Visit note: robot rental fleet

The customer rents robot cells to small machine shops. They own the machines, repair them in their own workshop and pay for every repair. They want a six-axis collaborative arm on a stand, with a wrist camera and a wired control stick, for machine tending and packing. They expect to take 1,000 a year. Price should sit in the middle of its class.

What it must do:
- Carry 12 kg at 1327 mm, shoulder to tool face.
- Turn at 120°/s on the first three axes and 180°/s on the wrist axes. The base and the last axis should go a full turn each way.
- Return to a taught point within ±0.05 mm.
- Work beside people (ISO 10218-1), sense contact, and be led by hand near the tool. Its state must be visible from across the shop.
- Stop and hold its load when power fails. Staff must be able to move it without power.

Where it works: IP54, 0 to 50 °C, coolant mist. The stand is bolted to the floor within a 600 mm square, with the arm's mounting face 550 to 650 mm up. The arm alone must stay under 50 kg, so that two people can lift it.

What it must fit:
- Their cabinet: 48 V, 600 W mean, 40 A peaks, CAN bus, two safety lines.
- Existing mounting plates: four M8 on a 163 mm circle, with two 8 mm locating pins on the same circle.
- Tools to ISO 9409-1-50-4-M6, with 24 V, two inputs, two outputs and one analogue input on an eight-pole M8 socket.
- Their camera: 45 × 55 × 62 mm, 0.25 kg, two M4 threads 24 mm apart. Tools must still fit with the camera on.

Repairs: gears, bearings, seals and electronics must be replaceable with hand tools and a puller, without scrapping the large parts around them.

---

**What the load asks of the shoulder**

The worst case is the arm stretched out level. The load alone gives 12 × 9.81 × 1.32 = 155 N m about the shoulder, J2. The arm's own weight adds about as much again, so J2 needs 310 to 330 N m, depending on how far the load stands off the flange. The ±0.05 mm target is just as hard: at 1327 mm, one arc minute of gear play is already 0.39 mm.

**Decisions**

1. **Two long links, stepped out and back.** The links are 595 and 571.5 mm. The wrist adds √(115² + 103.5²) = 155 mm, which makes 1321 mm in the arm's plane. With the 131.5 mm side step the reach is 1327.7 mm. The upper arm runs 184.15 mm beside J1, and the elbow brings the forearm back by 167.65 mm, to 16.5 mm from J1's plane. An elbow that stepped outward would put the forearm 352 mm out and twist everything below it. A fork round the elbow would avoid the step, but needs a second bearing and blocks folding.

2. **One joint design in two sizes.** J1 to J3 share a Ø148 housing, J4 to J6 a Ø96 one. A single size would be simpler to stock. But the large reducer and motor weigh 4.2 kg against 1.0 kg, and three large sets at the wrist add at least 3 × 3.2 × 9.81 × 1.17 = 110 N m at J2. That uses nearly all of its 459 N m peak before heavier housings are counted.

3. **Strain wave reducers, with an encoder on the output.** Planetary gears lose on play. The large joints take size 32 at 120:1, the wrists size 20 at 100:1. The circular spline is the output, so the motors make 121 and 101 turns. The 19-bit output encoder resolves 2π × 1327 / 2¹⁹ = 0.016 mm at full reach. The next size up would carry J2's load for good, but it is 170 mm across instead of 142 and makes the large joints heavier. I keep size 32 for J1 and J3; in J2 it means a payload chart until the next size is in.

4. **Torque, axis by axis.** At 75 % efficiency the large motor gives 3.6 × 121 × 0.75 = 327 N m and the small one 0.65 × 101 × 0.75 = 49 N m. The large reducer's mean limit is lower, at 281 N m.
   - J1 carries no weight about its axis, but its output bearing takes J2's moment as tilt.
   - J2 needs 310 to 330 N m: over the mean limit, under the peak.
   - J3 needs about 140 N m.
   - J4 needs about 25 N m and J5 less. J6 sees only off-centre loads.

5. **A pin brake behind a slip clutch.** A spring drops a Ø5 pin between the spokes of a wheel on the motor shaft, and the solenoid holds it up on 1 W. A wheel fixed to the shaft would stop it at once and send the moving arm's energy through the gear, so the wheel slips between two linings. In the large joints it slips at 4.5 to 5 N m, which is 545 to 605 N m at the joint and at least 1.65 times J2's load. The clutch cannot absorb the wheel's own energy, about 0.9 J at full speed, so the pin runs in a bronze bush moulded into a polyurethane cushion. A knob on the plunger lifts the pin by hand.

6. **A cartridge that comes apart.** Reducer, motor, brake, encoders and board lie in line round a wire tube of 21 or 12 mm bore. Nothing is bonded across a moving joint. The rear motor bearing takes the reducer's thrust, up to 290 N either way, and is held by two snap rings; the front one floats on a wave spring. Three lip seals keep the grease in.

7. **A drive board in every joint.** Drives in the cabinet would send 18 motor leads through J1, whose own motor turns with the arm, besides encoder and brake leads. With boards in the joints, two power wires and one signal cable pass. The mean current is 600 / 48 = 12.5 A. An aluminium post leads the board's heat to the housing. Contact is sensed from motor current.

8. **Seams with radial screws.** Each link's spigot enters a collar and is held by sixteen sunk screws, M6 or M3, under a rubber band. Axial flanges would need ears outside the round outline. The large seam should hold about 1,080 N m by friction and the small one 125 N m, against up to 700 N m in a stop at the large joints, where the jolt carries the torque past the clutch's slip, and a slip of 77 N m at the small ones; these are estimates to be tested. With M5 screws the large seam would hold 770 N m, and 770 / 700 = 1.1 is too thin for friction. M6 screws clamp 1.4 times as hard, which makes 1,080 / 700 = 1.5, and their heads set the collar's length of 15 mm. The elbow-to-forearm seam is small but takes J3's torque, so its spigot is 16 mm longer and also bonded. Whether that withstands a 700 N m stop must still be worked out and tested.

9. **Cast links.** The upper arm is Ø110 with a 4.5 mm wall: 700 N m in a stop over 37,800 mm³ gives 19 MPa, against a yield strength of at least 150 MPa. Stiffness and castability set the wall, not strength.

10. **A tool face that repeats itself.** The camera bracket is a 4 mm plate under the flange. It offers the same bore, pin and four bolt positions again on its underside. The flange also carries two guide buttons and the tool socket; a light ring closes J6's far end.

11. **A stand of slotted profile.** It has four legs, deep top rails and a 10 mm steel plate. A welded frame would need machining after welding and could not be altered by the renter.

**Making, at 1,000 arms a year**

- Housings, base, arms and elbow: A356, gravity die cast, T6. There are 3,000 housings of each size. Their room widens behind the port (Ø133 behind Ø112 in the large one), so it needs a sand core, which rules out pressure die casting. Only mating faces, bores, holes and the groove under the base are machined.
- Motor sleeves: A356 castings, turned.
- Output flanges, bearing plates and tool flange: 6061, turned.
- Motor shafts and clutch hubs: 42CrMo4, turned; the shaft's journals are ground.
- Brake wheels and friction rings: laser cut.
- Caps and light ring: moulded polycarbonate. Gaskets: die-cut foam.
- Bought: reducers, frameless motors, bearings, seals, encoders, solenoids, plugs, camera, stick, feet, corner brackets and a hinge half.

**Assembly**

1. Set each clutch's slip torque on the bench, then build shaft, bearing plate and motor.
2. Slide the motor into its housing from the output end. Add the reducer, output seal and output flange.
3. From the cap end, shim the output encoder and fit the board.
4. Join J1, J2 and the upper arm on the bench, where a straight driver reaches every seam screw.
5. Build the stand, stick the sealing cord into the base's groove, bolt down the base, and work upward seam by seam, passing the finished leads through and plugging them in before their seams close.
6. Fit the split grommets round the leads, close the caps, and fit the light ring, camera and outside cables.

For service a cap comes off with three screws, on J6 after the light ring. Once the seam at the joint's output is open, reducer, seals and bearings come out with screws and a puller.

**Check against the brief**

Five changes asked for below are not in the model yet, and they hold up its release: the larger J2, the camera's inside wiring, the second controllers, oil-proof rubber and a brake release outside the caps.

- 12 kg at 1327 mm: reach met; payload missed for continuous holding. By estimate 12 kg can be held for good out to 1.1 m and 8 kg at full reach; 12 kg at full reach is for part of a cycle. J2 must get the next reducer size and a motor good for 330 N m and a tenth more; that costs weight and a third housing. Its axis must also rise by (170 − 142) / 2 = 14 mm, or the wider joint would sweep the stop button and the supply cable on the stand. J1's bearing tilt limit is still to be confirmed.
- Speeds: to be tested under load. The motors turn at 2,420 and 3,030 rpm, where their back voltage is 37 and 34 V of the 48 V.
- Full turn each way: met on the bare arm, missed with the camera fitted. Its outside cables restrict J1, J5 and J6. Bundled they are 13 mm thick, too much for the wrists' 12 mm bore, so the camera's data must run inside on two thin wire pairs, with supply, light and trigger from the tool board and a plug that clears J5's barrel. Whether the tool board's 24 V suffices, and whether the pictures get past the drives undisturbed, is to be tested.
- ±0.05 mm: to be tested.
- Arm under 50 kg: met by estimate as drawn, about 41 kg with its cable, but open with the larger J2. A large joint weighs about 8 kg, so the larger J2 adds up to 8 × ((170 / 142)³ − 1) = 6 kg, which makes 47 kg. That is too near the limit for an estimate, so the changed arm must be weighed.
- Stand: met, about 507 × 495 mm over feet and hinge, mounting face at 600 mm. It would tip without its floor anchors.
- IP54 and 0 to 50 °C: to be tested. Mist could creep in under a bare foot, so a sponge cord in the base's underside seals it on its plate, inside the bolts. But the cord, gaskets, seam seals and bands are EPDM, which swells in oily coolant, and must change to nitrile rubber. Coolant can also crack polycarbonate: caps and light ring must be proven in it while screwed down, or get another plastic. The brake cushion stiffens in the cold.
- ISO 10218-1 and contact sensing: missed on the first, the rest to be tested. There is no force sensor, and software alone limits the joints, so one fault could crush someone. Each joint needs a second, independent controller that watches position, speed and motor current and can stop the arm by itself. Its circuit, its sensors and its program have still to be worked out.
- Hand guiding and visible state: two buttons and the light ring are provided; guiding force and brightness are to be tested.
- Power failure: the brakes hold the load, slipping at 545 N m against 330 at J2 and at 58 against 25 at J4. From full speed the stretched arm may run on 19 to 29° by estimate, up to 0.67 m at the tool, and could hit someone; the speed allowed beside people must be worked out from this. The cushion needs a drop test.
- Moving without power: possible, but too slow to free someone who is trapped, since each joint's cap must come off first, and the arm must be propped before a brake is lifted. Each brake needs a release that can be reached with the cap on.
- Cabinet supply: wired for 12.5 A mean and 40 A peaks; consumption to be tested. The signal cable has cores for the CAN bus and both safety lines, still to be tried on the cabinet.
- Tool signals: socket and eight-core lead are provided; the signals are to be tested.
- Mounting pattern, tool face and camera: met for the bolt circles of 163 and 50 mm and the camera's threads 24 mm apart. The base's pin holes lie midway between its bolts; the renter must confirm that the plates' pins do too. A tool wider than 100 mm close to the plate would hit the bracket's bend or the camera's screw heads, so we also need the renter's widest tool.
- Repairs: met. Elbow and forearm are bonded and change as a pair, but the bond shuts in no gear, bearing, shaft seal or board, and those are what must be replaceable. Would the renter take the pair as one spare?
- Price: not costed; this must be done, against the middle of its class, before release.

design.py (build123d, millimetres) builds the pieces and their assembly, and ends with product, the parts list, where each made piece names the folder of its shop programs. Its other words: bodies: what moves as one, the first standing still; joins: how the copies of a body hold; joints: a tree, each at 0 in the pose drawn; stops: copies that meet at the end of a range; couples: gears, screws, belts and cables; cables: drawn only; order: each copy with the way it comes from, and how far; show: about six seconds of the product at work; stands: false if it is held, hung or bolted down; mounted: what a wall, door or bench holds; yearly: how many are made in a year; spec: the ratings, loads, sizes and flows of such a product; drives: what moves each axis; tools: tool points with their payload. Part 1 of 4:

FILE: design.py
"""Six-axis collaborative arm, 12 kg at 1327 mm, on its stand, with wrist camera and control stick."""

import math
from functools import cache
from typing import NamedTuple

from build123d import *


# ---------------------------------------------------------------- axes and pose
SHOULDER_HEIGHT = 145.15  # mounting face to J2
SHOULDER_OFFSET = 184.15  # J1 to the upper arm's centre line
UPPER_ARM = 595  # J2 to J3
ELBOW_OFFSET = 167.65  # upper arm's centre line to the forearm's
FOREARM = 571.5  # J3 to J4
WRIST_OFFSET = 115  # forearm to J5, and J5 to J6
TOOL_LENGTH = 103.5  # J5 to the flange face
POSE = (-11.3, 22.5, 69.6, -1, -2, 8)  # J1 from the stand's edge, J2 from upright, J3 and J4 from straight, J5, J6

# ---------------------------------------------------------------- common to all joints
PITCH = {2: 0.4, 3: 0.5, 4: 0.7, 5: 0.8, 6: 1, 8: 1.25}
CLEARANCE = {2: 2.4, 3: 3.4, 4: 4.5, 5: 5.5, 6: 6.6, 8: 9}
HEAD = {2: 3.8, 3: 5.5, 4: 7, 5: 8.5, 6: 10, 8: 13}  # ISO 4762
KEY = {2: 1.5, 3: 2.5, 4: 3, 5: 4, 6: 5, 8: 6}
SUNK_HEAD = 2.24  # ISO 10642, times the thread
LEAD_IN = 0.5
PILOT_PLAY = 0.02  # a side, off each pilot inside a joint
CLOSE_PLAY = 0.005  # a side, at the three fits that centre the wave generator: sleeve in reducer, bearing in sleeve, shaft in generator
BOND = 0.02  # a side, for retaining compound
PIN_PLAY, PIN_FLOOR = 0.025, 0.5  # a side, off a diamond pin's head; its shank bottoms so far past a blind hole's depth, where the reamer stops
PIN_LAND, PIN_WAIST = 0.2, 0.7  # of its diameter: each land of its head, and the head's width between them
REDUCER_PLAY, SLEEVE_PLAY = 0.04, 0.15  # a side, in the housing; the sleeve is centred by the reducer alone
TUBE_FIT, TUBE_PLAY = 0.005, 0.015  # a side: the wire tube's bearing is a light press in the motor shaft's ground bore, and the tube slides in it
SEAL_FIT, SEAL_LIP = 0.15, 0.4  # a side: a lip seal in its bore, and its lip on the shaft
SEAM_CORD, SEAM_CHAMFER = 1.5, 1.8  # a sponge ring in the corner behind the spigot's chamfer, squeezed 30 %
SEAM_SCREWS, GEAR_SCREWS, OUTPUT_SCREWS = 16, 12, 16
SEAM_GAP = 0.5  # between a collar's end and the next link
SCREW_SINK = 0.3  # of the seam screws, under the band
RIM_SLANT = 9  # of the plane on which cap and housing meet, high on the port side
TAPER = 1.5  # of the barrel's end and the cap
DRAFT = 1
PORT_WALL, PORT_FLANGE, CAST_FILLET = 5.5, 9, 2
GASKET, GASKET_FITTED = 1.5, 1  # closed-cell foam
CAP_PAD = 6  # on which a cap's column stands, through the gasket
CAP_WALL = 2.5
CAP_SCREW = 3
CAP_SCREW_ANGLES = (0, 120, 240)
CAP_FLOOR = 4  # under a cap screw's head
CAP_POCKET = 6.4
BOSS_WIDTH = 9.4
BOSS_DEPTH = 13
RIB_ANGLES, RIB, RIB_REACH, RIB_PLAY = (60, 180, 300), 1.2, 3, 0.2  # the cap's pilot ribs
PLATE_THICKNESS, PLATE_PILOT = 11, 3
PLATE_SCREW, PLATE_SCREW_LENGTH = 3, 16
PLATE_SCREW_ANGLES = (30, 150, 210, 330)
PLATE_DOWEL, PLATE_DOWEL_SEAT, PLATE_DOWEL_ANGLE = 3, 5, 270
BEARING_WIDTH, BEARING_LIP, INNER_SHOULDER = 7, 1.5, 1.8
RING_PLAY = 0.05  # the rear bearing's snap rings are chosen by thickness for so much end play at most
SPRING_ROOM, SPRING_FREE = 1.5, 3.5  # the front bearing's wave spring
ROTOR_COLLAR, ROTOR_LEDGE = 2, 1.5
WHEEL_THICKNESS, LINING, PRESSURE_RING = 2, 1, 2
WHEEL_PLAY, SPOKE_TIP, CLUTCH_FLANGE, CLUTCH_FLAT = 0.15, 1.5, 1.4, 0.8
CLUTCH_PITCH, CLUTCH_TAKE_UP, NUT_NOTCHES, NUT_NOTCH, NUT_NOTCH_DEPTH = 0.75, 1, 4, 3, 1.2
HUB_PLAY, HUB_BOSS = 0.015, 3.5  # a side, on the ground journal; the wall behind the flange
HUB_KEY, HUB_KEY_LENGTH, KEYSEAT, KEYWAY = 3, 10, 1.8, 1.4  # DIN 6885 A
BRAKE_ANGLE = 90
BRAKE_PIN, BRAKE_PLUNGER, BRAKE_STEM, BRAKE_KNOB = 5, 7, 2, 8
BRAKE_NECK, BRAKE_TAPER, BRAKE_BALL_SEAT = 3.5, 6.5, 2.5  # under the pin's ball; from the ball's middle to the full shank, and to the plunger's end
BRAKE_PIN_OUT, BRAKE_GAP = 2.5, 0.5  # from the plate to the lifted pin's tip, and from there to the wheel
BRAKE_STROKE = WHEEL_THICKNESS + 2 * BRAKE_GAP
SOLENOID_D, SOLENOID_LENGTH, SOLENOID_THREAD, SOLENOID_PITCH, SOLENOID_NOSE = 13, 24, 10, 0.75, 4
SOLENOID_THROAT, SOLENOID_MOUTH = 5.6, 7.4  # the pin's room to swing
PLUNGER_FLOOR, PLUNGER_TOP = 2, 14  # the ends of the plunger's room in the solenoid
BRAKE_BALL_Z = PLUNGER_FLOOR + BRAKE_STROKE + BRAKE_BALL_SEAT
CUSHION_DEPTH, CUSHION_TOE, TOE_HEIGHT, TOE_GROOVE = 6.5, 1.2, 1.8, 2
BRAKE_BUSH_BORE, BRAKE_BUSH_OUT = 5.2, 1  # the bush stands so far out of its cushion, and off the pocket's floor
PILLAR, UPPER_PILLAR = 8, 10
PILLAR_ANGLES = (60, 180, 300)
BOARD = 1.6
ENCODER_CHIP, ENCODER_GAP = 1, 0.4  # a sensor's height, and from its face to its ring's track
ENCODER_RING, ENCODER_ANGLE, SET_SCREW = 3, 150, 4
SHIMS, SHIM_WIDTH = 1, 3  # under the output ring; the pack is made up from none to twice this
TUBE_BEARING, TUBE_RELIEF, TUBE_PITCH, TUBE_NUT = 4, 0.5, 0.75, 2.5
HEAT_POST_ANGLE, HEAT_POST_FOOT, HEAT_PAD, HEAT_PAD_FITTED = 226, 5, 1.5, 1
HEAT_POST = PILLAR + BOARD + UPPER_PILLAR - HEAT_PAD_FITTED


class Plug(NamedTuple):
    """A keyed bullet plug in its lying board socket. Its wires enter at x = 0, and its solder pins stand at x = length."""

    name: str
    poles: int
    pitch: float
    length: float
    width: float
    height: float
    out: float  # how far the plug stands out of the socket
    pin: float  # the holes of the solder pins
    ear: tuple  # the two holding lugs: back from the pins, from the middle, hole

    @property
    def pins(self):
        return [(self.length, ((self.poles - 1) / 2 - k) * self.pitch, self.pin) for k in range(self.poles)]

    @property
    def ears(self):
        return [(self.length - self.ear[0], side * self.ear[1], self.ear[2]) for side in (-1, 1)]


class SnapRing(NamedTuple):
    """A flat retaining ring without lugs."""

    groove: float  # diameter
    width: float
    thickness: float


class Size:
    """One size of joint module. z runs along the axis from the output toward the cap, x out of the side port; they cross at the origin."""

    def __init__(self):
        self.face = self.mouth + SEAM_GAP + self.collar  # origin to the output flange's face
        self.port = self.offset - self.face  # origin to the port's seat
        self.band_seat_r = self.seam_r - self.band
        self.bore_r = self.gear_r + REDUCER_PLAY
        self.seal_r = self.gear_r + 0.5  # the output seal's seat, which ends in a step
        self.seal_z = LEAD_IN + self.output_seal - self.mouth
        self.ring_z = self.spline_z + self.spline_length + 1  # the crossed roller bearing's outer ring
        self.brim_z = self.spline_z + self.gear_length  # the reducer's back
        self.pilot_z = self.brim_z - self.brim + 1.8  # the end of the sleeve's pilot, in the recess of the flexspline's brim
        self.shoulder_z = self.brim_z + self.sleeve_flange
        self.front_bearing_z = self.brim_z - BEARING_WIDTH
        self.spring_z, self.lip_r = self.front_bearing_z - SPRING_ROOM, self.bearing_r - 2.5
        self.nose_z = self.spring_z - BEARING_LIP - self.shaft_seal
        self.plate_top = self.plate_z + PLATE_THICKNESS
        self.rear_bearing_end = self.plate_top - BEARING_LIP
        self.rear_bearing_z = self.rear_bearing_end - BEARING_WIDTH
        self.sleeve_end = self.plate_z + PLATE_PILOT
        self.wheel_z = self.plate_z - BRAKE_PIN_OUT - BRAKE_GAP - WHEEL_THICKNESS
        self.pressure_ring_z = self.wheel_z - LINING - PRESSURE_RING
        self.rotor_end = self.stack_z + self.stack
        self.hub_z = self.rotor_end + LEAD_IN  # the shaft's step, on which the clutch's hub stands
        self.clutch_spring_z = self.pressure_ring_z - self.clutch_spring
        self.clutch_z = self.wheel_z + WHEEL_THICKNESS + LINING + CLUTCH_FLANGE  # the back of the hub's flange
        self.shaft_end = self.plate_top + 6
        self.set_screw_z = self.plate_top + 3.5
        self.tube_seal_z = self.shaft_end - LEAD_IN - self.tube_seal
        self.tube_bearing_z = self.tube_seal_z - TUBE_BEARING
        self.tube_pilot_r = self.tube_r - 0.5
        self.head_z = self.plate_top + PILLAR  # the encoders' read head
        self.track_r = self.encoder_r - 2.5  # of both rings, and both sensors
        self.output_ring_z = self.head_z + BOARD + ENCODER_CHIP + ENCODER_GAP
        self.tube_end = self.output_ring_z + ENCODER_RING + TUBE_NUT + SHIMS
        self.board_z = self.head_z + BOARD + UPPER_PILLAR
        self.port_seam = Location(Plane((self.port, 0, 0), x_dir=(0, 0, 1), z_dir=(1, 0, 0)))
        self.output_seam = Pos(0, 0, -self.face)
        self.rim = Plane.XY.offset(self.rim_z).rotated((0, -RIM_SLANT, 0))


class Large(Size):
    """J1, J2 and J3."""

    name, offset = "Large", SHOULDER_OFFSET
    barrel_r, mouth_r, mouth, taper_r, taper_z, rim_z, room_r = 74, 73, 89, 73.3, 60, 74, 68.8
    cap_top, cap_round, dish_r, dish_width, dish_depth, cap_screw_r = 100, 8, 59, 4, 2, 66
    seam_r, collar, ring, band, blend = 72, 15, 3, 1.5, 5
    spigot_r, way_r, seam_screw, seam_screw_length, seam_screw_z = 64, 56, 6, 16, 6.8
    seam_play = 0.03  # a side, H7 on f7: a fifth of the screws' preload at most closes it, and the rest clamps 1080 N m
    dowel, dowel_length, dowel_seat, output_dowel_seat, dowel_r = 4, 10, 5.5, 5.5, 60
    # Hat-type strain wave reducer, size 32
    gear, ratio, gear_r, gear_length, spline_z, spline_r, spline_length, flex_r, brim = 32, 120, 71, 44, -85, 56, 17, 40, 3.5
    gear_screw, gear_screw_r, gear_screw_length, output_screw_r, output_screw_length = 5, 66, 40, 50, 25
    generator_z, generator_screw, generator_screw_length = -74, 3, 10
    output_seal, shoulder_r, shoulder_depth, flange_rim, flange_web = 7, 61, 14, 8, 10
    # Frameless motor 100 x 25 in its sleeve
    stator_r, stack_z, stack, winding, gap_r, rotor_bore_r = 50, -25, 25, 7, 36, 25
    sleeve_r, sleeve_flange, nose_r, lead_z, lead_hole, lead_notch = 56, 5, 31, 6, 12, 14
    shaft_r, shaft_bore_r, bearing_r, shaft_seal = 20, 14, 26, 7
    # The reducer pulls at the shaft with up to 290 N, either way. The rear bearing takes it; the front one floats on its wave spring.
    bore_ring, shaft_ring, preload = SnapRing(53.5, 2.3, 1.5), SnapRing(39, 2.3, 1.5), 100
    # The nut sets the slip to 4.5 to 5 N m on the bench, whatever the linings' friction: 545 to 605 N m at the joint, 1.65 times J2's worst load or more.
    # In a stop the rotor's own inertia takes a share, and the reducer sees 700 at most, of the 890 that it bears for a moment.
    wheel_seat_r, clutch_r, clutch_force, clutch_spring, clutch_nut = 26, 31, 270, 7, 4
    shaft_fit = 0.007  # a side, k5; the bearings are C3, so that they still run free when pressed on and warm
    plate_z, pillar_r, brake_r = 21, 46, 40
    wheel_hub_r, spokes, spoke, spoke_root, spoke_foot = 32, 4, 8, 4, 38  # a spoke's foot leaves the ring so many degrees to each side
    cushion_width, cushion_arc, brake_bush = 16, 16, 10  # the arc in degrees, between the middles of its round ends
    tube_r, tube_bore_r, tube_bearing_r, tube_seal, encoder_r = 12.5, 10.5, 16, 4, 26
    board_r, board_hole_r, heat_post_r, heat_post = 55, 10, 40, 24
    cable_r, side_plug_y, wire, motor_lead = 62.5, -20, 3.4, 2.6
    bus_plug = Plug("XT60, 30 A, 60 A peak", 2, 7.2, 31, 15.5, 8.2, 14, 2.7, (6, 6.75, 1.7))
    motor_plug = Plug("MR60, 30 A, 60 A peak", 3, 6, 30, 20, 8.2, 13, 2.7, (6, 9, 1.7))
    rated, peak, speed = 281, 459, 120  # the reducer's limits for a cycle's mean and for its peak; the motor gives 327 N m at the joint for good
    motor_torque, motor_amps = 3.6, 20  # 0.18 N m/A rms: 37 V peak between its leads at full speed


class Small(Size):
    """J4, J5 and J6."""

    name, offset = "Small", WRIST_OFFSET
    barrel_r, mouth_r, mouth, taper_r, taper_z, rim_z, room_r = 48, 47, 55.5, 47.5, 35, 43.5, 43.5
    cap_top, cap_round, dish_r, dish_width, dish_depth, cap_screw_r = 65, 5, 37, 5.5, 3.5, 40.5
    seam_r, collar, ring, band, blend = 46.5, 9, 2, 1.2, 2.5
    spigot_r, way_r, seam_screw, seam_screw_length, seam_screw_z = 40, 33, 3, 12, 4.5
    seam_play = 0.025  # a side, H7 on f7: a third of the screws' preload closes it, and the rest clamps 125 N m
    dowel, dowel_length, dowel_seat, output_dowel_seat, dowel_r = 2.5, 8, 4.5, 3.5, 36.5
    # Hat-type strain wave reducer, size 20
    gear, ratio, gear_r, gear_length, spline_z, spline_r, spline_length, flex_r, brim = 20, 100, 45, 33.5, -53, 36, 12, 25, 3
    gear_screw, gear_screw_r, gear_screw_length, output_screw_r, output_screw_length = 3, 42, 30, 31, 16
    generator_z, generator_screw, generator_screw_length = -45, 2, 8
    output_seal, shoulder_r, shoulder_depth, flange_rim, flange_web = 5, 38.5, 12, 6, 8
    # Frameless motor 60 x 13 in its sleeve
    stator_r, stack_z, stack, winding, gap_r, rotor_bore_r = 30, -12, 13, 4.5, 21.5, 16.5
    sleeve_r, sleeve_flange, nose_r, lead_z, lead_hole, lead_notch = 36, 3, 22.5, 5, 9, 10
    shaft_r, shaft_bore_r, bearing_r, shaft_seal = 12.5, 8, 18.5, 5
    bore_ring, shaft_ring, preload = SnapRing(38.2, 2.3, 1.5), SnapRing(24.3, 1.75, 1.2), 50
    wheel_seat_r, clutch_r, clutch_force, clutch_spring, clutch_nut = 17.5, 20.5, 50, 3, 2.5  # the nut sets the slip to 0.57 to 0.76 N m: 58 to 77 N m at the joint
    shaft_fit = 0.007  # a side, k5
    plate_z, pillar_r, brake_r = 15, 27, 24.5
    wheel_hub_r, spokes, spoke, spoke_root, spoke_foot = 21, 3, 4, 3, 22
    cushion_width, cushion_arc, brake_bush = 8.8, 22, 6.8
    tube_r, tube_bore_r, tube_bearing_r, tube_seal, encoder_r = 7.5, 6, 10.5, 3, 17
    board_r, board_hole_r, heat_post_r, heat_post = 35, 6.5, 24.5, 12
    cable_r, side_plug_y, wire, motor_lead = 39.7, -14, 2.3, 1.5
    bus_plug = Plug("XT30, 15 A, 30 A peak", 2, 5, 21, 10, 5.2, 8, 1.9, (10, 5.5, 1))
    motor_plug = Plug("MR30, 15 A, 30 A peak", 3, 3.5, 21, 12, 5.2, 8, 1.9, (10, 6.5, 1))
    rated, peak, speed = 49, 107, 180  # what the motor gives at 75 % efficiency, and the reducer's peak limit
    motor_torque, motor_amps = 0.65, 5  # 0.13 N m/A rms: 34 V peak between its leads at full speed


LARGE, SMALL = Large(), Small()

# ---------------------------------------------------------------- base
BASE_R, BASE_FOOT, BASE_FLANK, BASE_ROOM_R = 94, 10, 70, 65
BASE_SEAT = SHOULDER_HEIGHT - LARGE.face
BASE_BOLT, BASE_BOLT_R, BASE_BOLT_ANGLES = 8, 81.5, (45, 135, 225, 315)
BASE_POCKET_FLOOR, BASE_POCKET_R, BASE_POCKET_CORNER, BASE_POCKET_FLARE = 10, 72.5, 9, 38
BASE_DOWEL, BASE_DOWEL_ANGLES, DOWEL_POCKET, DOWEL_POCKET_FLOOR = 8, (90, 270), 13, 15
BASE_PIN_SHANK, BASE_PIN_HEAD = 6, 12  # the second dowel is a diamond pin, which stands on its shoulder
LUG_WIDTH, LUG_HEIGHT, LUG_BLEND, LUG_END, PAD_STOCK = 46, 34, 5, 91, 2.5  # the socket's lug is cast longer and milled flat
LUG_WALL, LUG_ROOF = 10, 4
BASE_CORD, BASE_CORD_FITTED, BASE_GROOVE = 2, 1.5, 2.6  # a square sponge cord in the underside, its groove's depth and width
BASE_CORD_R, BASE_CORD_END, BASE_CORD_WIDTH, BASE_CORD_BEND = 71, 86.5, 37, 6  # its middle line: inside the bolts, and round the lugs' hollows
SOCKET_Z, SOCKET_HOLE, SOCKET_SCREWS, SOCKET_FLANGE, HOOD_END = 20, 17, 34, 4, 98

# ---------------------------------------------------------------- arms
ARM_WALL = 4.5
UPPER_ARM_R, FLARE_LENGTH = 55, 30
UPPER_ARM_LENGTH = UPPER_ARM - 2 * LARGE.port
ELBOW_SEAT = 87  # J3 to the seat of the forearm's collar
ELBOW_DROP = ELBOW_OFFSET - LARGE.face
ELBOW_WALL, ELBOW_FLANGE = 5, 9
FOREARM_ROOT = 16  # this seam takes J3's torque: the forearm's spigot is so much longer than a wrist's, and is bonded as well as screwed
# The elbow's sections fan out from its inner corner: angle, distance to the outer side, half width.
ELBOW_ROWS = [(15, 154, 70), (30, 145, 65), (45, 132, 57), (60, 119, 51), (75, 110, 47)]
ELBOW_SEAM = Location(Plane((ELBOW_SEAT, 0, -ELBOW_DROP), x_dir=(0, 0, -1), z_dir=(1, 0, 0)))
ELBOW_COLLARS = (LARGE, Location(), 0), (SMALL, ELBOW_SEAM, FOREARM_ROOT)
FOREARM_LENGTH = FOREARM - ELBOW_SEAT - SMALL.port
FOREARM_WALL = 4

# ---------------------------------------------------------------- tool end, in J6's coordinates
TOOL_RIM_R, TOOL_RIM, TOOL_RECESS_R, TOOL_RECESS = 31.5, 7, 15.75, 6  # ISO 9409-1-50-4-M6
TOOL_BOLT, TOOL_BOLT_R, TOOL_BOLT_ANGLES, TOOL_PIN = 6, 25, (45, 135, 225, 315), 6  # ISO 9409-1-50-4-M6
TOOL_FLOOR, TOOL_BOARD_R, TOOL_BOARD_HOLE_R, TOOL_SCREW_R = -88, 31.5, 1.6, 27
TOOL_BOARD_Z = TOOL_FLOOR + PILLAR
TOOL_SCREW_ANGLES = (80, 200, 290)
BUTTON_Z, BUTTON_ANGLES, BUTTON_THREAD, BUTTON_PITCH, TOOL_SOCKET_ANGLE = -77, (170, 225), 8, 1, 120
BUTTON_SEAT_R, BUTTON_SEAT = 46, 12  # a flat under each head, for its seal
LAMP_CAP_TOP, LIGHT_RING_TOP, LAMP_TRAY_R, LAMP_TRAY, LAMP_BOARD_R, LAMP_SCREW_R, LAMP_WAY = 72, 78, 35, 10, 33, 24, 10
LAMP_TRAY_SLOPE, LIGHT_WALL, LIGHT_GASKET_R = 0.5, 2, 44
SCREW_SEAL, SCREW_SEAL_CORD, SCREW_SEAL_FITTED, SCREW_SEAL_GROOVE = 3, 0.8, 0.65, 4.8
CAMERA = (45, 55, 60)  # out from the flange, across, along the tool axis
CAMERA_TOP, CAMERA_SCREWS, CAMERA_SCREW_DROP = -68, 24, 52
BRACKET, BRACKET_R, BRACKET_WIDTH, BRACKET_REACH, BRACKET_END = 4, 37, 40, 54, -127
BRACKET_SCREW, BRACKET_SCREW_ANGLES, BRACKET_DOWEL, BRACKET_DOWEL_SEAT, TOOL_PIN_LENGTH, TOOL_PIN_OUT = 4, (90, 270), 4, 7, 16, 6
TOOL_FACE = -TOOL_LENGTH - BRACKET

# ---------------------------------------------------------------- stand
STAND_TOP = 600
STAND_WIDTH, STAND_PLATE, STAND_CHAMFER = 490, 10, 2
EDGE_BREAK = 0.5  # where a hand or a cable meets a cut edge
PROFILE, PROFILE_CORE, SLOT, SLOT_LIP, SLOT_WIDTH, SLOT_DEPTH = 45, 6.8, 10, 4.5, 20, 13.5  # 45 series, slot 10
FOOT_HEIGHT, LOWER_RAIL_Z, KEY_HOLE = 25, 90, 7
TOP_RAIL_Z = STAND_TOP - STAND_PLATE - PROFILE
WASHER = 8.4, 16, 1.6  # ISO 7089, M8
LEG_AT = (STAND_WIDTH - PROFILE) / 2
LEG_LENGTH = STAND_TOP - STAND_PLATE - FOOT_HEIGHT
RAIL_LENGTH = STAND_WIDTH - 2 * PROFILE
CUT_OUT, CUT_OUT_AT, CUT_OUT_CORNER = (70, 56), (7, -165), 4
SPARE_HOLES, SPARE_HOLE = [(-226, 77), (-196, 77), (234, -226)], 7
GUSSET, GUSSET_WALL, GUSSET_RIB, GUSSET_SCREW_AT = 43, 6, 3, 25
HINGE_Z, HINGE_LEAF, HINGE_KNUCKLE, HINGE_PIN = 394, (48, 44, 6), 14, 6  # the leaf: high, wide, thick
STICK_AT, STICK_TURN, STICK = (-180, -68), 45, (120, 54, 27)

UP = (Align.CENTER, Align.CENTER, Align.MIN)
DOWN = (Align.CENTER, Align.CENTER, Align.MAX)
FLIP = Rot(180, 0, 0)


# ================================================================ sketches and hole patterns
def section(*corners):
    """Half section of a round piece through its corners (r, z); a third number chamfers that corner."""
    points = []
    for before, here, after in zip(corners[-1:] + corners[:-1], corners, corners[1:] + corners[:1]):
        corner = Vector(here[:2])
        points += [corner + (Vector(other[:2]) - corner).normalized() * here[2] for other in (before, after)] if here[2:] else [corner]
    with BuildSketch(Plane.XZ) as half:
        with BuildLine():
            Polyline(points, close=True)
        make_face()
    return half.sketch


def annulus(inner, outer, low, high, edge=0.3):
    return section((inner, low, edge), (outer, low, edge), (outer, high, edge), (inner, high, edge))


def around(r, z, angles):
    return [Rot(0, 0, angle) * Pos(r, 0, z) for angle in angles]


def spaced(count, start=0.0):
    """Even angles round a circle, the first at a fraction of their pitch."""
    return [360 * (k + start) / count for k in range(count)]


def radial(r, z, angles):
    return [at * Rot(0, 90, 0) for at in around(r, z, angles)]


class Holes(NamedTuple):
    """Like holes, each going down the z axis of its place. A tapped hole is drawn at the thread's diameter, with its drilled end below."""

    name: str
    places: list
    d: float
    depth: float
    pitch: float = 0  # tapped
    reamed: bool = False
    through: bool = False
    sink: float = 0  # countersink's diameter
    flat: bool = False  # a counterbore

    @property
    def drill(self):
        return round(self.d - self.pitch - (0.2 if self.d <= 13 else 0.5) * self.reamed + 0.001, 1)

    @property
    def drilled(self):
        return self.depth + (0 if self.through else 3 * self.pitch + self.reamed)


def tapped(name, places, d, depth, through=False, pitch=None):
    return Holes(name, places, d, depth, pitch or PITCH[d], through=through)


def reamed(name, places, d, depth, through=False):
    return Holes(name, places, d, depth, reamed=True, through=through, sink=d + 0.6)


def cut(*patterns):
    """Takes hole patterns out of the part in hand."""
    for holes in patterns:
        r, core, lead = holes.d / 2, holes.drill / 2, 0.4
        mouth = [(0, lead), (holes.sink / 2 + lead, lead), (r, r - holes.sink / 2)] if holes.sink else [(0, lead), (r, lead)]
        depth = holes.drilled if holes.reamed else holes.depth
        end = [(0, -depth)] if holes.through or holes.flat else [(core, -depth), (core, -holes.drilled), (0, -holes.drilled - 0.6 * core)]
        corners = list(dict.fromkeys(mouth + [(r, -depth)] + end))
        tool = Solid.revolve(section(*corners).face(), 360, Axis.Z)
        add([at * tool for at in holes.places], mode=Mode.SUBTRACT)


# ================================================================ seams: a spigot in a collar, on a dowel, with radial screws under a band
def seam_screw_places(s, r):
    return radial(r, s.seam_screw_z, spaced(SEAM_SCREWS, 0.5))


def seam_dowel_place(s, sunk):
    """sunk: how much deeper than usual the seat lies in its collar."""
    return Pos(s.dowel_r, 0, -sunk)


def collar_section(s, back):
    """A collar whose seat lies on z = 0, on a flange that reaches back below it."""
    return section((s.way_r, -back), (s.band_seat_r, -back), (s.band_seat_r, s.collar, LEAD_IN), (s.spigot_r, s.collar, LEAD_IN), (s.spigot_r, 0), (s.way_r, 0))


def collar_holes(s, seam, sunk=0):
    return [
        Holes("seam screws", [seam * at for at in seam_screw_places(s, s.band_seat_r)], CLEARANCE[s.seam_screw], s.band_seat_r - s.spigot_r + 0.5,
              through=True, sink=SUNK_HEAD * s.seam_screw + 2 * SCREW_SINK),
        reamed("seam dowel", [seam * seam_dowel_place(s, sunk)], s.dowel, s.dowel_seat),
    ]


def spigot_holes(s, seam, through, sunk=0):
    depth = s.seam_screw_length + SCREW_SINK - (s.band_seat_r - s.spigot_r) + 1.5 * PITCH[s.seam_screw]
    return [
        tapped("seam screws", [seam * at for at in seam_screw_places(s, s.spigot_r)], s.seam_screw, depth, through),
        reamed("seam dowel", [seam * seam_dowel_place(s, sunk) * FLIP], s.dowel, s.dowel_length / 2),
    ]


def make_seam_ring(s):
    inner, outer = s.band_seat_r + BOND, s.seam_r + 0.2
    with BuildPart() as ring:
        revolve(section((inner, -s.ring, 0.3), (outer, -s.ring, 0.3), (outer, 0), (inner, 0)), Axis.Z)
    return ring.part


def make_seam_band(s):
    """Captive between the ring and the next link."""
    with BuildPart() as band:
        Cylinder(s.seam_r, s.collar, align=UP)
        Cylinder(s.band_seat_r, s.collar, align=UP, mode=Mode.SUBTRACT)
    return band.part


def seam_seal_place(s):
    """Radius and height of the sponge ring's cord: the middle of the triangle between chamfer, seat and bore."""
    inset = SEAM_CHAMFER * (1 - math.sqrt(0.5))
    return s.spigot_r - inset, inset


def o_ring(r, cord):
    with BuildPart() as ring:
        Torus(r, cord / 2)
    return ring.part


# ================================================================ joint housing and cap
def taper_r(s, z):
    return s.taper_r - (z - s.taper_z) * math.tan(math.radians(TAPER))


def rim_height(s, x):
    return s.rim_z + x * math.tan(math.radians(RIM_SLANT))


def cap_screw_places(s, lift=0.0):
    return [Pos(0, 0, rim_height(s, at.position.X) + lift) * at for at in around(s.cap_screw_r, 0, CAP_SCREW_ANGLES)]


@cache
def housing_body(s):
    """The housing's outside: a barrel blended into its side port, both overlong."""
    with BuildPart() as body:
        with BuildSketch(Plane.XZ):
            with BuildLine():
                ThreePointArc((-s.mouth_r, -s.mouth), (-s.barrel_r, 0), (-s.taper_r, s.taper_z))
                Polyline((-s.taper_r, s.taper_z), (-taper_r(s, s.cap_top), s.cap_top), (0, s.cap_top), (0, -s.mouth), (-s.mouth_r, -s.mouth))
            make_face()
        revolve(axis=Axis.Z)
        with BuildSketch(Plane.YZ):
            Circle(s.seam_r)
        extrude(amount=s.port + 2 * s.collar)
        fillet(body.edges().filter_by(GeomType.BSPLINE), s.blend)
    return body.part


@cache
def housing_room(s):
    """The cored inside: the barrel's room behind the reducer's shoulder, less the cap's bosses, and the way out through the port."""
    back = s.shoulder_z + s.shoulder_depth
    with BuildPart() as way:
        with BuildSketch(Plane.YZ):  # cored out behind the collar's flange
            Circle(s.seam_r - PORT_WALL)
            split(bisect_by=Plane.ZX.offset(s.shoulder_z), keep=Keep.TOP)
        extrude(amount=s.port - PORT_FLANGE)
        fillet(way.faces().sort_by(Axis.X)[-1].edges().filter_by(GeomType.CIRCLE), CAST_FILLET)
        with BuildSketch(Plane.YZ):
            Circle(s.way_r)
        extrude(amount=s.port + s.collar)
        with Locations((0, 0, back)):
            Cylinder(s.barrel_r + 0.5, s.mouth, align=DOWN, mode=Mode.SUBTRACT)
    with BuildPart() as room:
        revolve(section((0, -s.mouth), (s.shoulder_r, -s.mouth), (s.shoulder_r, back, 1), (s.room_r, back, 2), (s.room_r, s.cap_top), (0, s.cap_top)), Axis.Z)
        add(way.part)
        for at in cap_screw_places(s, -BOSS_DEPTH):
            with BuildSketch(Plane(at)):
                with Locations((BOSS_WIDTH / 2, 0)):
                    SlotCenterToCenter(BOSS_WIDTH, BOSS_WIDTH)
            extrude(amount=s.cap_top, mode=Mode.SUBTRACT)
        upright = room.edges().filter_by(Axis.Z).filter_by(lambda edge: abs(edge.center().Y) > 1)
        fillet([edge for edge in upright if math.isclose(math.hypot(edge.center().X, edge.center().Y), s.room_r)], CAST_FILLET)
        with BuildSketch(Plane.XY.offset(back + 3)):  # the motor's leads pass the shoulder in this notch
            RectangleRounded(s.lead_notch, s.room_r - 0.5, CAST_FILLET, align=(Align.CENTER, Align.MAX))
        extrude(amount=-s.shoulder_depth - 3 - s.sleeve_flange)
    return room.part


def housing_holes(s):
    engaged = s.gear_screw_length - (s.shoulder_z - s.ring_z)
    return {
        "shoulder": [tapped("reducer screws", [at * FLIP for at in around(s.gear_screw_r, s.shoulder_z, spaced(GEAR_SCREWS, 0.5))], s.gear_screw, engaged + 1),
                     reamed("reducer dowel", [gear_dowel_place(s, s.shoulder_z) * FLIP], s.dowel, s.dowel_seat)],
        "rim": [tapped("cap screws", cap_screw_places(s), CAP_SCREW, 9)],
        "collar": collar_holes(s, s.port_seam),
    }


def gear_dowel_place(s, z):
    return around(s.gear_screw_r, z, [180])[0]


def housing_bore(s):
    """Corners (r, z) of the seats of output seal and reducer, from the mouth to the shoulder."""
    return [(s.seal_r + LEAD_IN, -s.mouth), (s.seal_r, LEAD_IN - s.mouth), (s.seal_r, s.seal_z), (s.bore_r, s.seal_z), (s.bore_r, s.shoulder_z)]


def make_housing(s):
    with BuildPart() as case:
        add(housing_body(s))
        split(bisect_by=Plane.YZ.offset(s.port - s.ring), keep=Keep.BOTTOM)
        add(s.port_seam * Solid.revolve(collar_section(s, s.ring).face(), 360, Axis.Z))
        add(housing_room(s), mode=Mode.SUBTRACT)
        split(bisect_by=s.rim, keep=Keep.BOTTOM)
        revolve(section((0, -s.mouth), *housing_bore(s), (0, s.shoulder_z)), Axis.Z, mode=Mode.SUBTRACT)
        cut(*sum(housing_holes(s).values(), []))
    return case.part


def cap_plane(s):
    return s.rim.offset(GASKET_FITTED)


@cache
def cap_body(s, top, edge, dish, wall=0.0):
    """A cap's outside, or with a wall its inside, from well below the rim. dish: radius, width of its slope, depth, and the radius of the inside corners round it."""
    dish_r, width, depth, root = dish
    low, high, shift = s.taper_z - 10, top - wall, wall * math.tan(math.atan2(depth, width) / 2)
    corner, lip, floor = (taper_r(s, high) - wall, high), (dish_r + shift, high), (dish_r - width + shift, high - depth)
    rounds = [(corner, max(edge - wall, root if wall else 0))] + ([(lip, root), (floor, root + wall)] if root else [])
    with BuildPart() as body:
        with BuildSketch(Plane.XZ):
            with BuildLine():
                Polyline((0, low), (taper_r(s, low) - wall, low), corner, lip, floor, (0, high - depth), close=True)
            make_face()
            for at, radius in rounds:
                if radius:
                    fillet(vertices().sort_by_distance(at)[0], radius)
        revolve(axis=Axis.Z)
    return Rot(0, 0, 90) * body.part


def cap_pockets(s, top):
    """The three pockets for the cap screws' heads."""
    seats = cap_screw_places(s, GASKET_FITTED + CAP_FLOOR)
    return [at * Solid.make_cone(CAP_POCKET / 2 - 0.1, CAP_POCKET / 2 - 0.1 + top * math.tan(math.radians(DRAFT / 2)), top) for at in seats]


def cap_columns(s, top, edge, dish):
    """What stands inside a cap: three screw columns webbed to the wall, and three ribs that reach into the housing and centre it."""
    with BuildPart() as columns:
        for at in around(s.cap_screw_r, s.taper_z - 5, CAP_SCREW_ANGLES):
            with BuildSketch(Plane(at)):
                with Locations((BOSS_WIDTH / 2, 0)):
                    SlotCenterToCenter(BOSS_WIDTH, BOSS_WIDTH - 0.6)
            extrude(amount=top - s.taper_z + 5, taper=-DRAFT)
        split(bisect_by=cap_plane(s), keep=Keep.TOP)
        for at in around(s.room_r - RIB_PLAY, 0, RIB_ANGLES):
            rim = Pos(0, 0, rim_height(s, at.position.X)) * at
            with BuildSketch(Plane(rim).offset(-RIB_REACH)):
                Rectangle(7, RIB)
            extrude(amount=top, taper=-DRAFT / 2)
            with Locations(rim * Pos(0, 0, RIB_REACH) * Rot(0, 2 * DRAFT, 0)):
                Box(10, 10, 10, align=(Align.MIN, Align.CENTER, Align.MAX), mode=Mode.SUBTRACT)
        add(cap_body(s, top, edge, dish, CAP_WALL / 2), mode=Mode.INTERSECT)
    return columns.part


def gasket_ears(s):
    """The cap screws' places in the plane of the rim."""
    return [Pos(at.position.X / math.cos(math.radians(RIM_SLANT)), at.position.Y) for at in cap_screw_places(s)]


def cap(s, top, edge, dish):
    with BuildPart() as shell:
        add(cap_body(s, top, edge, dish))
        add(cap_body(s, top, edge, dish, CAP_WALL), mode=Mode.SUBTRACT)
        split(bisect_by=cap_plane(s), keep=Keep.TOP)
        add(cap_columns(s, top, edge, dish))
        with BuildSketch(s.rim):
            with Locations(gasket_ears(s)):
                Circle(CAP_PAD / 2)
        extrude(amount=GASKET_FITTED)
        add(cap_pockets(s, top), mode=Mode.SUBTRACT)
        with Locations(cap_screw_places(s)):
            Cylinder(CLEARANCE[CAP_SCREW] / 2, 4 * CAP_FLOOR, mode=Mode.SUBTRACT)
    return shell.part


def cap_form(s):
    return s.cap_top, s.cap_round, (s.dish_r, s.dish_width, s.dish_depth, 0)


def make_cap(s):
    return cap(s, *cap_form(s))


LAMP_CAP_FORM = LAMP_CAP_TOP, 0, (LAMP_TRAY_R, LAMP_TRAY_SLOPE, LAMP_TRAY, CAP_WALL / 2)  # its top edge stays square, as the seat of the light ring's gasket
LAMP_SCREWS = around(LAMP_SCREW_R, LAMP_CAP_TOP - LAMP_TRAY, RIB_ANGLES)
LAMP_SCREW_SEAT, LAMP_BOSS = 7, 7  # above and below the tray


def lamp_cap_pilots():
    """The cored holes for the light ring's screws."""
    return [at * FLIP * Solid.make_cone(1.25, 1.1, LAMP_BOSS) for at in LAMP_SCREWS]


def make_lamp_cap():
    with BuildPart() as shell:
        add(cap(SMALL, *LAMP_CAP_FORM))
        with Locations(LAMP_SCREWS):  # bosses for the light ring's screws
            Cone(2.8, 3, LAMP_BOSS, align=DOWN)
        add(lamp_cap_pilots(), mode=Mode.SUBTRACT)
        with Locations((0, 0, LAMP_CAP_TOP - LAMP_TRAY)):
            Cylinder(LAMP_WAY / 2, CAP_WALL, align=DOWN, mode=Mode.SUBTRACT)
    return shell.part


LIGHT_RING_FORM = LIGHT_RING_TOP, 4, (LAMP_TRAY_R + 2, 2, 0.6, 0)


def light_ring_pockets():
    """For each screw's head, and for the O-ring under it."""
    groove, floor = SCREW_SEAL_GROOVE / 2, -SCREW_SEAL_FITTED
    pocket = Solid.revolve(section((0, floor), (groove, floor), (groove, 0), (3, 0), (3.2, 12), (0, 12)).face(), 360, Axis.Z)
    return [at * Pos(0, 0, LAMP_SCREW_SEAT) * pocket for at in LAMP_SCREWS]


def make_light_ring():
    with BuildPart() as lens:
        add(cap_body(SMALL, *LIGHT_RING_FORM))
        add(cap_body(SMALL, *LIGHT_RING_FORM, LIGHT_WALL), mode=Mode.SUBTRACT)
        split(bisect_by=Plane.XY.offset(LAMP_CAP_TOP + GASKET_FITTED), keep=Keep.TOP)
        with Locations([at * Pos(0, 0, BOARD) for at in LAMP_SCREWS]):  # feet that hold the lamp board down
            Cone(4.2, 4.5, LIGHT_RING_TOP - LAMP_CAP_TOP + LAMP_TRAY - BOARD - LIGHT_WALL, align=UP)
            Cylinder(1.6, LAMP_SCREW_SEAT, align=UP, mode=Mode.SUBTRACT)
        add(light_ring_pockets(), mode=Mode.SUBTRACT)
    return lens.part


def make_light_ring_gasket():
    """Self-adhesive, under the light ring's rim, outside the cap screws' pockets."""
    with BuildPart() as seal:
        with BuildSketch():
            Circle(round(taper_r(SMALL, LAMP_CAP_TOP) - 0.1, 1))
            Circle(LIGHT_GASKET_R, mode=Mode.SUBTRACT)
        extrude(amount=GASKET)
    return seal.part


def make_gasket(s):
    """At its free thickness, in the plane of the rim."""
    stretch, outer = 1 / math.cos(math.radians(RIM_SLANT)), taper_r(s, s.rim_z) - 0.2
    with BuildPart() as seal:
        with BuildSketch():
            Ellipse(outer * stretch, outer)
            Ellipse((s.room_r - 0.2) * stretch, s.room_r - 0.2, mode=Mode.SUBTRACT)
            with Locations(gasket_ears(s)):
                Circle(BOSS_WIDTH / 2 + 0.5)
                Circle(CAP_PAD / 2 + 0.2, mode=Mode.SUBTRACT)
        extrude(amount=GASKET)
    return seal.part


# ================================================================ made pieces inside a joint
def output_screw_places(s, z):
    return [at * FLIP for at in around(s.output_screw_r, z, spaced(OUTPUT_SCREWS))]


def output_dowel_place(s):
    return around(s.output_screw_r, s.spline_z, spaced(OUTPUT_SCREWS, 0.5)[-1:])[0]


def output_screw_seat(s):
    return s.gear_screw + 0.5 - s.face


def output_flange_holes(s):
    screws = output_screw_places(s, -s.face)
    seam_screws, seam_dowel = spigot_holes(s, s.output_seam, False)
    return {
        "face": [Holes("screws into the circular spline", screws, CLEARANCE[s.gear_screw], s.face + s.spline_z, through=True),
                 Holes("pockets for their heads", screws, HEAD[s.gear_screw] + 0.5, s.face + output_screw_seat(s), flat=True), seam_dowel],
        "back": [reamed("spline dowel", [output_dowel_place(s)], s.dowel, s.output_dowel_seat)],
        "rim": [seam_screws],
    }


def make_output_flange(s):
    """Its rim enters the output seal on a 20 degree taper. Flange sealant goes on its face to the spline."""
    r, web, rim, bore = s.spigot_r - s.seam_play, s.flange_web - s.face, s.spline_z + s.flange_rim, s.tube_pilot_r + BOND
    with BuildPart() as flange:
        revolve(section((bore, -s.face, LEAD_IN), (r, -s.face, SEAM_CHAMFER), (r, rim - 2.2), (r - 0.8, rim), (s.spline_r, rim, LEAD_IN), (s.spline_r, s.spline_z),
                        (s.flex_r + 1, s.spline_z), (s.flex_r + 1, web), (bore, web, 0.2)), Axis.Z)
        cut(*sum(output_flange_holes(s).values(), []))
    return flange.part


def make_wire_tube(s):
    """Bonded in the output flange; it carries the wires, and the output's angle back to the encoder. With the ring's nut off, flange and tube slide out together."""
    pilot, body, web, shoulder = s.tube_pilot_r, s.tube_r - TUBE_PLAY, s.flange_web - s.face, s.output_ring_z - SHIMS
    with BuildPart() as tube:
        revolve(section((s.tube_bore_r, -s.face, 0.3), (pilot, -s.face, 0.3), (pilot, web), (body, web), (body, shoulder - 0.5), (body - 0.1, shoulder),
                        (pilot, shoulder), (pilot, s.tube_end, 0.3), (s.tube_bore_r, s.tube_end, 0.3)), Axis.Z)
    return tube.part


def plate_screw_places(s, z):
    return around((s.stator_r + s.sleeve_r) / 2, z, PLATE_SCREW_ANGLES)


def plate_dowel_place(s, z):
    return around((s.stator_r + s.sleeve_r) / 2, z, [PLATE_DOWEL_ANGLE])[0]


def gear_screw_places(s, z):
    return [at * FLIP for at in around(s.gear_screw_r, z, spaced(GEAR_SCREWS, 0.5))]


def lead_place(s):
    return radial(s.sleeve_r, s.lead_z, [270])[0]

def motor_sleeve_holes(s):
    return {
        "flange": [Holes("reducer screws", gear_screw_places(s, s.brim_z), CLEARANCE[s.gear_screw], s.sleeve_flange, through=True),
                   reamed("dowel", [gear_dowel_place(s, s.brim_z) * FLIP], s.dowel, s.sleeve_flange, True)],
        "end": [tapped("plate screws", plate_screw_places(s, s.sleeve_end), PLATE_SCREW, PLATE_SCREW_LENGTH - PLATE_THICKNESS + PLATE_PILOT + 1),
                reamed("plate dowel", [plate_dowel_place(s, s.sleeve_end)], PLATE_DOWEL, PLATE_DOWEL_SEAT)],
        "side": [Holes("motor leads", [lead_place(s)], s.lead_hole, s.sleeve_r - s.stator_r + 1, through=True)],
    }


def make_motor_sleeve(s):
    """Holds stator, shaft seal, and the front bearing, which slides on its spring. Its pilot centres it in the reducer; its flange lies between this, on flange sealant, and the housing's shoulder."""
    flange, floor, seal, ledge = s.bore_r - SLEEVE_PLAY, s.shoulder_z - 1, s.nose_z + s.shaft_seal, s.stator_r - 1.5
    pilot, seat = s.spline_r - CLOSE_PLAY, s.bearing_r + CLOSE_PLAY
    with BuildPart() as sleeve:
        revolve(section((s.bearing_r, s.nose_z, LEAD_IN), (s.nose_r, s.nose_z, LEAD_IN), (s.nose_r, s.pilot_z), (pilot, s.pilot_z, 0.3), (pilot, s.brim_z),
                        (flange, s.brim_z), (flange, s.shoulder_z, LEAD_IN),
                        (s.sleeve_r, s.shoulder_z), (s.sleeve_r, s.sleeve_end, 0.3), (s.stator_r, s.sleeve_end, LEAD_IN), (s.stator_r, s.stack_z), (ledge, s.stack_z),
                        (ledge, floor), (seat, floor, LEAD_IN), (seat, s.spring_z), (s.lip_r, s.spring_z), (s.lip_r, seal), (s.bearing_r, seal)), Axis.Z)
        cut(*sum(motor_sleeve_holes(s).values(), []))
    return sleeve.part


def generator_screw_places(s, z):
    return [at * FLIP for at in around((s.shaft_r + s.shaft_bore_r) / 2, z, spaced(4))]


def generator_web(s):
    return s.generator_screw + 1


def motor_shaft_holes(s):
    return [tapped("wave generator screws", generator_screw_places(s, s.generator_z), s.generator_screw, s.generator_screw_length - generator_web(s) + 1)]


def shaft_groove(s):
    """For the snap ring behind the rear bearing: radius, from, to."""
    return s.shaft_ring.groove / 2, s.rear_bearing_end - RING_PLAY, s.rear_bearing_end + s.shaft_ring.thickness + RING_PLAY


def shaft_journals(s):
    """The ground lengths of the motor shaft, from the wave generator's end: radius, from, to. The seats of bearings and clutch stand proud of the rest."""
    seat, (_, groove, groove_end) = s.shaft_r + s.shaft_fit, shaft_groove(s)
    return [(s.shaft_r, s.generator_z, s.front_bearing_z), (seat, s.front_bearing_z, s.brim_z), (seat, s.hub_z, groove), (s.shaft_r, groove_end, s.shaft_end)]


def keyseat_plane(s):
    """The keyseat's floor, with x along the shaft."""
    return Plane((s.shaft_r - KEYSEAT, 0, (s.hub_z + s.rear_bearing_z) / 2), x_dir=(0, 0, 1), z_dir=(1, 0, 0))


def make_motor_shaft(s):
    """The rotor is bonded up to its collar. Behind it the clutch's hub and the rear bearing lie between a step and a snap ring.
    In the rear bore the wire tube's bearing stands on a shoulder that touches its outer ring alone, and its seal follows."""
    rotor, abut, collar, collar_z = s.rotor_bore_r - BOND, s.shaft_r + INNER_SHOULDER, s.rotor_bore_r + ROTOR_LEDGE, s.stack_z - ROTOR_COLLAR
    bore, relief, relief_z = s.tube_bearing_r - TUBE_FIT, s.tube_bearing_r - 1, s.tube_bearing_z - TUBE_RELIEF
    journals = [(r, z) for r, *ends in shaft_journals(s) for z in ends]
    groove_r, *groove = shaft_groove(s)
    with BuildPart() as shaft:
        revolve(section((s.shaft_bore_r, s.generator_z, 0.3), (*journals[0], LEAD_IN), *journals[1:4], (abut, s.brim_z), (abut, collar_z), (collar, collar_z, 0.3), (collar, s.stack_z),
                        (rotor, s.stack_z), (rotor, s.hub_z, LEAD_IN), *journals[4:6], *[(groove_r, z) for z in groove], journals[6], (*journals[7], LEAD_IN),
                        (bore, s.shaft_end, 0.3), (bore, s.tube_bearing_z), (relief, s.tube_bearing_z), (relief, relief_z), (s.shaft_bore_r, relief_z)), Axis.Z)
        with BuildSketch(keyseat_plane(s)):
            SlotOverall(HUB_KEY_LENGTH, HUB_KEY)
        extrude(amount=HUB_KEY, mode=Mode.SUBTRACT)
        cut(*motor_shaft_holes(s))
    return shaft.part


def hub_bore_r(s):
    return s.shaft_r + s.shaft_fit + HUB_PLAY


def hub_thread_end(s):
    return s.clutch_spring_z + CLUTCH_TAKE_UP


def make_clutch_hub(s):
    """Carries wheel, friction ring, spring and nut as one cartridge, which is set on the bench and slides onto the shaft's key. Its flange is a friction face, and stays dry."""
    bore, boss, flange = hub_bore_r(s), s.shaft_r + HUB_BOSS, s.clutch_z - CLUTCH_FLANGE
    land, land_z = s.shaft_r + INNER_SHOULDER, s.rear_bearing_z - 0.5
    with BuildPart() as hub:
        revolve(section((bore, s.hub_z, LEAD_IN), (s.wheel_seat_r, s.hub_z, LEAD_IN), (s.wheel_seat_r, flange), (s.clutch_r, flange), (s.clutch_r, s.clutch_z, 0.3), (boss, s.clutch_z),
                        (boss, land_z, 0.3), (land, land_z), (land, s.rear_bearing_z), (bore, s.rear_bearing_z)), Axis.Z)
        with Locations((s.wheel_seat_r - CLUTCH_FLAT, 0, s.wheel_z)):  # the flat that drives the friction ring
            Box(s.wheel_seat_r, s.wheel_seat_r, s.wheel_z - s.hub_z, align=(Align.MIN, Align.CENTER, Align.MAX), mode=Mode.SUBTRACT)
        with Locations((0, 0, s.hub_z)):  # keyway
            Box(s.shaft_r + KEYWAY, HUB_KEY, s.rear_bearing_z - s.hub_z, align=(Align.MIN, Align.CENTER, Align.MIN), mode=Mode.SUBTRACT)
    return hub.part


def make_clutch_nut(s):
    """A hook spanner turns it against the spring until the wheel slips at its torque, and again when the linings have worn. Threadlocker holds it."""
    with BuildPart() as nut:
        with BuildSketch():
            Circle(s.clutch_r)
            Circle(s.wheel_seat_r, mode=Mode.SUBTRACT)
            with PolarLocations(s.clutch_r - NUT_NOTCH_DEPTH, NUT_NOTCHES, 180 / NUT_NOTCHES):
                Rectangle(NUT_NOTCH, NUT_NOTCH, align=(Align.MIN, Align.CENTER), mode=Mode.SUBTRACT)
        extrude(amount=s.clutch_nut)
    return nut.part


def make_brake_wheel(s):
    """Held by its two linings alone, so that it slips when the pin stops it at speed. Its spokes are short lugs on broad feet; the cushion behind the pin takes the blow."""
    foot, apex = Vector(s.wheel_hub_r, 0).rotate(Axis.Z, s.spoke_foot), s.wheel_hub_r / math.cos(math.radians(s.spoke_foot))
    with BuildPart() as wheel:
        with BuildSketch():
            Circle(s.wheel_hub_r)
            with PolarLocations(0, s.spokes):
                Polygon((0, 0), (foot.X, -foot.Y), (apex, 0), (foot.X, foot.Y), align=None)
                Rectangle(s.brake_r + SPOKE_TIP, s.spoke, align=(Align.MIN, Align.CENTER))
            fillet([v for v in vertices() if s.wheel_hub_r + WHEEL_PLAY < Vector(v).length < s.brake_r], s.spoke_root)
            Circle(s.wheel_seat_r + WHEEL_PLAY, mode=Mode.SUBTRACT)
        extrude(amount=WHEEL_THICKNESS)
    return wheel.part


def make_friction_ring(s):
    """The spring presses it on the wheel's front lining; it turns with the hub's flat."""
    with BuildSketch() as bore:
        Circle(s.wheel_seat_r + WHEEL_PLAY)
        split(bisect_by=Plane.YZ.offset(s.wheel_seat_r - CLUTCH_FLAT + WHEEL_PLAY), keep=Keep.BOTTOM)
    with BuildPart() as ring:
        with BuildSketch():
            Circle(s.clutch_r)
            add(bore.sketch, mode=Mode.SUBTRACT)
        extrude(amount=PRESSURE_RING)
    return ring.part


def brake_place(s):
    return around(s.brake_r, s.plate_top, [BRAKE_ANGLE])[0]


def cushion_place(s):
    return around(s.brake_r, s.plate_z, [BRAKE_ANGLE])[0]


def cushion_outline(s, toe=0):
    """A slot along the spokes' path, about the pin. toe: how much longer it is at each end."""
    half = s.cushion_arc / 2 + math.degrees(toe / s.brake_r)
    with BuildSketch() as outline:
        with BuildLine(mode=Mode.PRIVATE):
            path = CenterArc((-s.brake_r, 0), s.brake_r, -half, 2 * half)
        SlotArc(path, s.cushion_width)
    return outline.sketch


def cushion_body(s, toe_height):
    """The form of the cushion, and of its pocket."""
    with BuildPart() as body:
        extrude(cushion_outline(s), CUSHION_DEPTH, dir=(0, 0, 1))
        extrude(Pos(0, 0, CUSHION_DEPTH) * cushion_outline(s, CUSHION_TOE), toe_height, dir=(0, 0, -1))
    return body.part


def make_brake_cushion(s):
    """Polyurethane of 95 Shore A, moulded onto its bush. It takes up the wheel's blow in either direction, and bulges out of the pocket's open side.
    A toe at each end snaps into the pocket's undercut; it is not glued, so that its whole length gives."""
    with BuildPart() as cushion:
        add(cushion_body(s, TOE_HEIGHT))
        chamfer(cushion.edges().group_by(Axis.Z)[-1], LEAD_IN)
        Hole(s.brake_bush / 2)
    return cushion.part


def make_brake_bush(s):
    """Guides the pin, and leans with it into the cushion. Its outside is blasted and primed for the bond."""
    bore, outer, low, high = BRAKE_BUSH_BORE / 2, s.brake_bush / 2, -BRAKE_BUSH_OUT, CUSHION_DEPTH - BRAKE_BUSH_OUT
    with BuildPart() as bush:
        revolve(section((bore, low, 0.3), (outer, low), (outer, high), (bore, high, 0.3)), Axis.Z)
    return bush.part


def heat_post_place(s):
    return around(s.heat_post_r, s.plate_top, [HEAT_POST_ANGLE])[0]


def make_heat_post(s):
    """Leads the bridge's heat from the pad under the drive board into the bearing plate, and so to the housing."""
    bore, pocket = CLEARANCE[PLATE_SCREW] / 2, (HEAD[PLATE_SCREW] + 0.5) / 2
    with BuildPart() as post:
        revolve(section((bore, 0), (s.heat_post / 2, 0), (s.heat_post / 2, HEAT_POST, 0.3), (pocket, HEAT_POST), (pocket, HEAT_POST_FOOT), (bore, HEAT_POST_FOOT)), Axis.Z)
    return post.part


def bearing_plate_holes(s):
    return [Holes("plate screws", plate_screw_places(s, s.plate_top), CLEARANCE[PLATE_SCREW], PLATE_THICKNESS - PLATE_PILOT, through=True),
            reamed("dowel", [plate_dowel_place(s, s.plate_top)], PLATE_DOWEL, PLATE_THICKNESS - PLATE_PILOT, True),
            tapped("pillars and heat post", [*around(s.pillar_r, s.plate_top, PILLAR_ANGLES), heat_post_place(s)], 3, PLATE_THICKNESS, True),
            tapped("solenoid", [brake_place(s)], SOLENOID_THREAD, SOLENOID_NOSE + 2 * SOLENOID_PITCH, pitch=SOLENOID_PITCH)]


def plate_groove(s):
    """For the snap ring in front of the rear bearing: radius, from, to."""
    return s.bore_ring.groove / 2, s.rear_bearing_z - s.bore_ring.thickness - RING_PLAY, s.rear_bearing_z + RING_PLAY


def make_bearing_plate(s):
    """Holds the rear bearing both ways, between its lip and a snap ring. The brake's cushion lies in a pocket under the solenoid, so that its force goes by the dowel into the sleeve."""
    pilot, bore, lip = s.stator_r - PILOT_PLAY, s.bearing_r + CLOSE_PLAY, s.bearing_r - 3
    groove_r, groove, groove_end = plate_groove(s)
    with BuildPart() as plate:
        revolve(section((bore, s.plate_z, 0.3), (pilot, s.plate_z, LEAD_IN), (pilot, s.sleeve_end), (s.sleeve_r, s.sleeve_end), (s.sleeve_r, s.plate_top, 0.3),
                        (lip, s.plate_top), (lip, s.rear_bearing_end), (bore, s.rear_bearing_end), (bore, groove_end), (groove_r, groove_end), (groove_r, groove), (bore, groove)), Axis.Z)
        add(cushion_place(s) * cushion_body(s, TOE_GROOVE), mode=Mode.SUBTRACT)
        cut(*bearing_plate_holes(s))
    return plate.part


def notch(r, angle, width):
    """A slot in a round board, from its round end at the radius r out through the rim."""
    with BuildSketch() as slot:
        with Locations(around(r + width / 2, 0, [angle])):
            SlotCenterToCenter(width, width)
    return slot.sketch


def solenoid_notch(s):
    return notch(s.brake_r, BRAKE_ANGLE, SOLENOID_D + 1)


def plug_holes(plug, at):
    return [(at * Pos(x, y), d) for x, y, d in plug.pins + plug.ears]


def round_board(r, hole_r, screws, holes=(), notches=()):
    """With the holes of its screws, and those (place, diameter) for the pins of its sockets."""
    with BuildPart() as board:
        with BuildSketch():
            Circle(r)
            Circle(hole_r, mode=Mode.SUBTRACT)
            with Locations(screws):
                Circle(1.6, mode=Mode.SUBTRACT)
            for at, d in holes:
                with Locations(at):
                    Circle(d / 2, mode=Mode.SUBTRACT)
            for slot in notches:
                add(slot, mode=Mode.SUBTRACT)
        extrude(amount=BOARD)
    return board.part


def make_drive_board(s):
    """The solenoid stands up through its notch, with the release knob on top."""
    at = drive_connectors(s)
    holes = plug_holes(s.bus_plug, at["centre"]) + plug_holes(s.bus_plug, at["side"]) + plug_holes(s.motor_plug, at["motor"])
    if s is LARGE:
        holes += [(FUSE_PLACE * pin, FUSE_PIN) for pin in GridLocations(*FUSE_PINS, 2, 2).locations]
    return round_board(s.board_r, s.board_hole_r, around(s.pillar_r, 0, PILLAR_ANGLES), holes, [solenoid_notch(s)])


def make_tool_board():
    return round_board(TOOL_BOARD_R, TOOL_BOARD_HOLE_R, around(TOOL_SCREW_R, 0, TOOL_SCREW_ANGLES), plug_holes(SMALL.bus_plug, TOOL_CONNECTORS["bus"]))


def make_lamp_board():
    return round_board(LAMP_BOARD_R, LAMP_WAY / 2, around(LAMP_SCREW_R, 0, RIB_ANGLES))


# ================================================================ bought pieces inside a joint
def turned(half):
    with BuildPart() as piece:
        revolve(half, Axis.Z)
    return piece.part


def roller_race(s, play):
    """The corners of the crossed rollers' V, from low to high."""
    r, z, half = s.spline_r + 1 + play, (s.ring_z + s.brim_z - s.brim) / 2, s.gear / 12
    return [(r, z - half), (r + half, z), (r, z + half)]


def gear_flange_holes(s):
    return Holes("screws", gear_screw_places(s, s.ring_z), CLEARANCE[s.gear_screw], s.gear_length, through=True)


def make_crossed_roller_ring(s):
    inner, back = s.spline_r + 1.2, s.brim_z - s.brim
    with BuildPart() as ring:
        revolve(section((inner, s.ring_z), (s.gear_r, s.ring_z, LEAD_IN), (s.gear_r, back), (inner, back), *roller_race(s, 0.2)[::-1]), Axis.Z)
        cut(gear_flange_holes(s))
    return ring.part
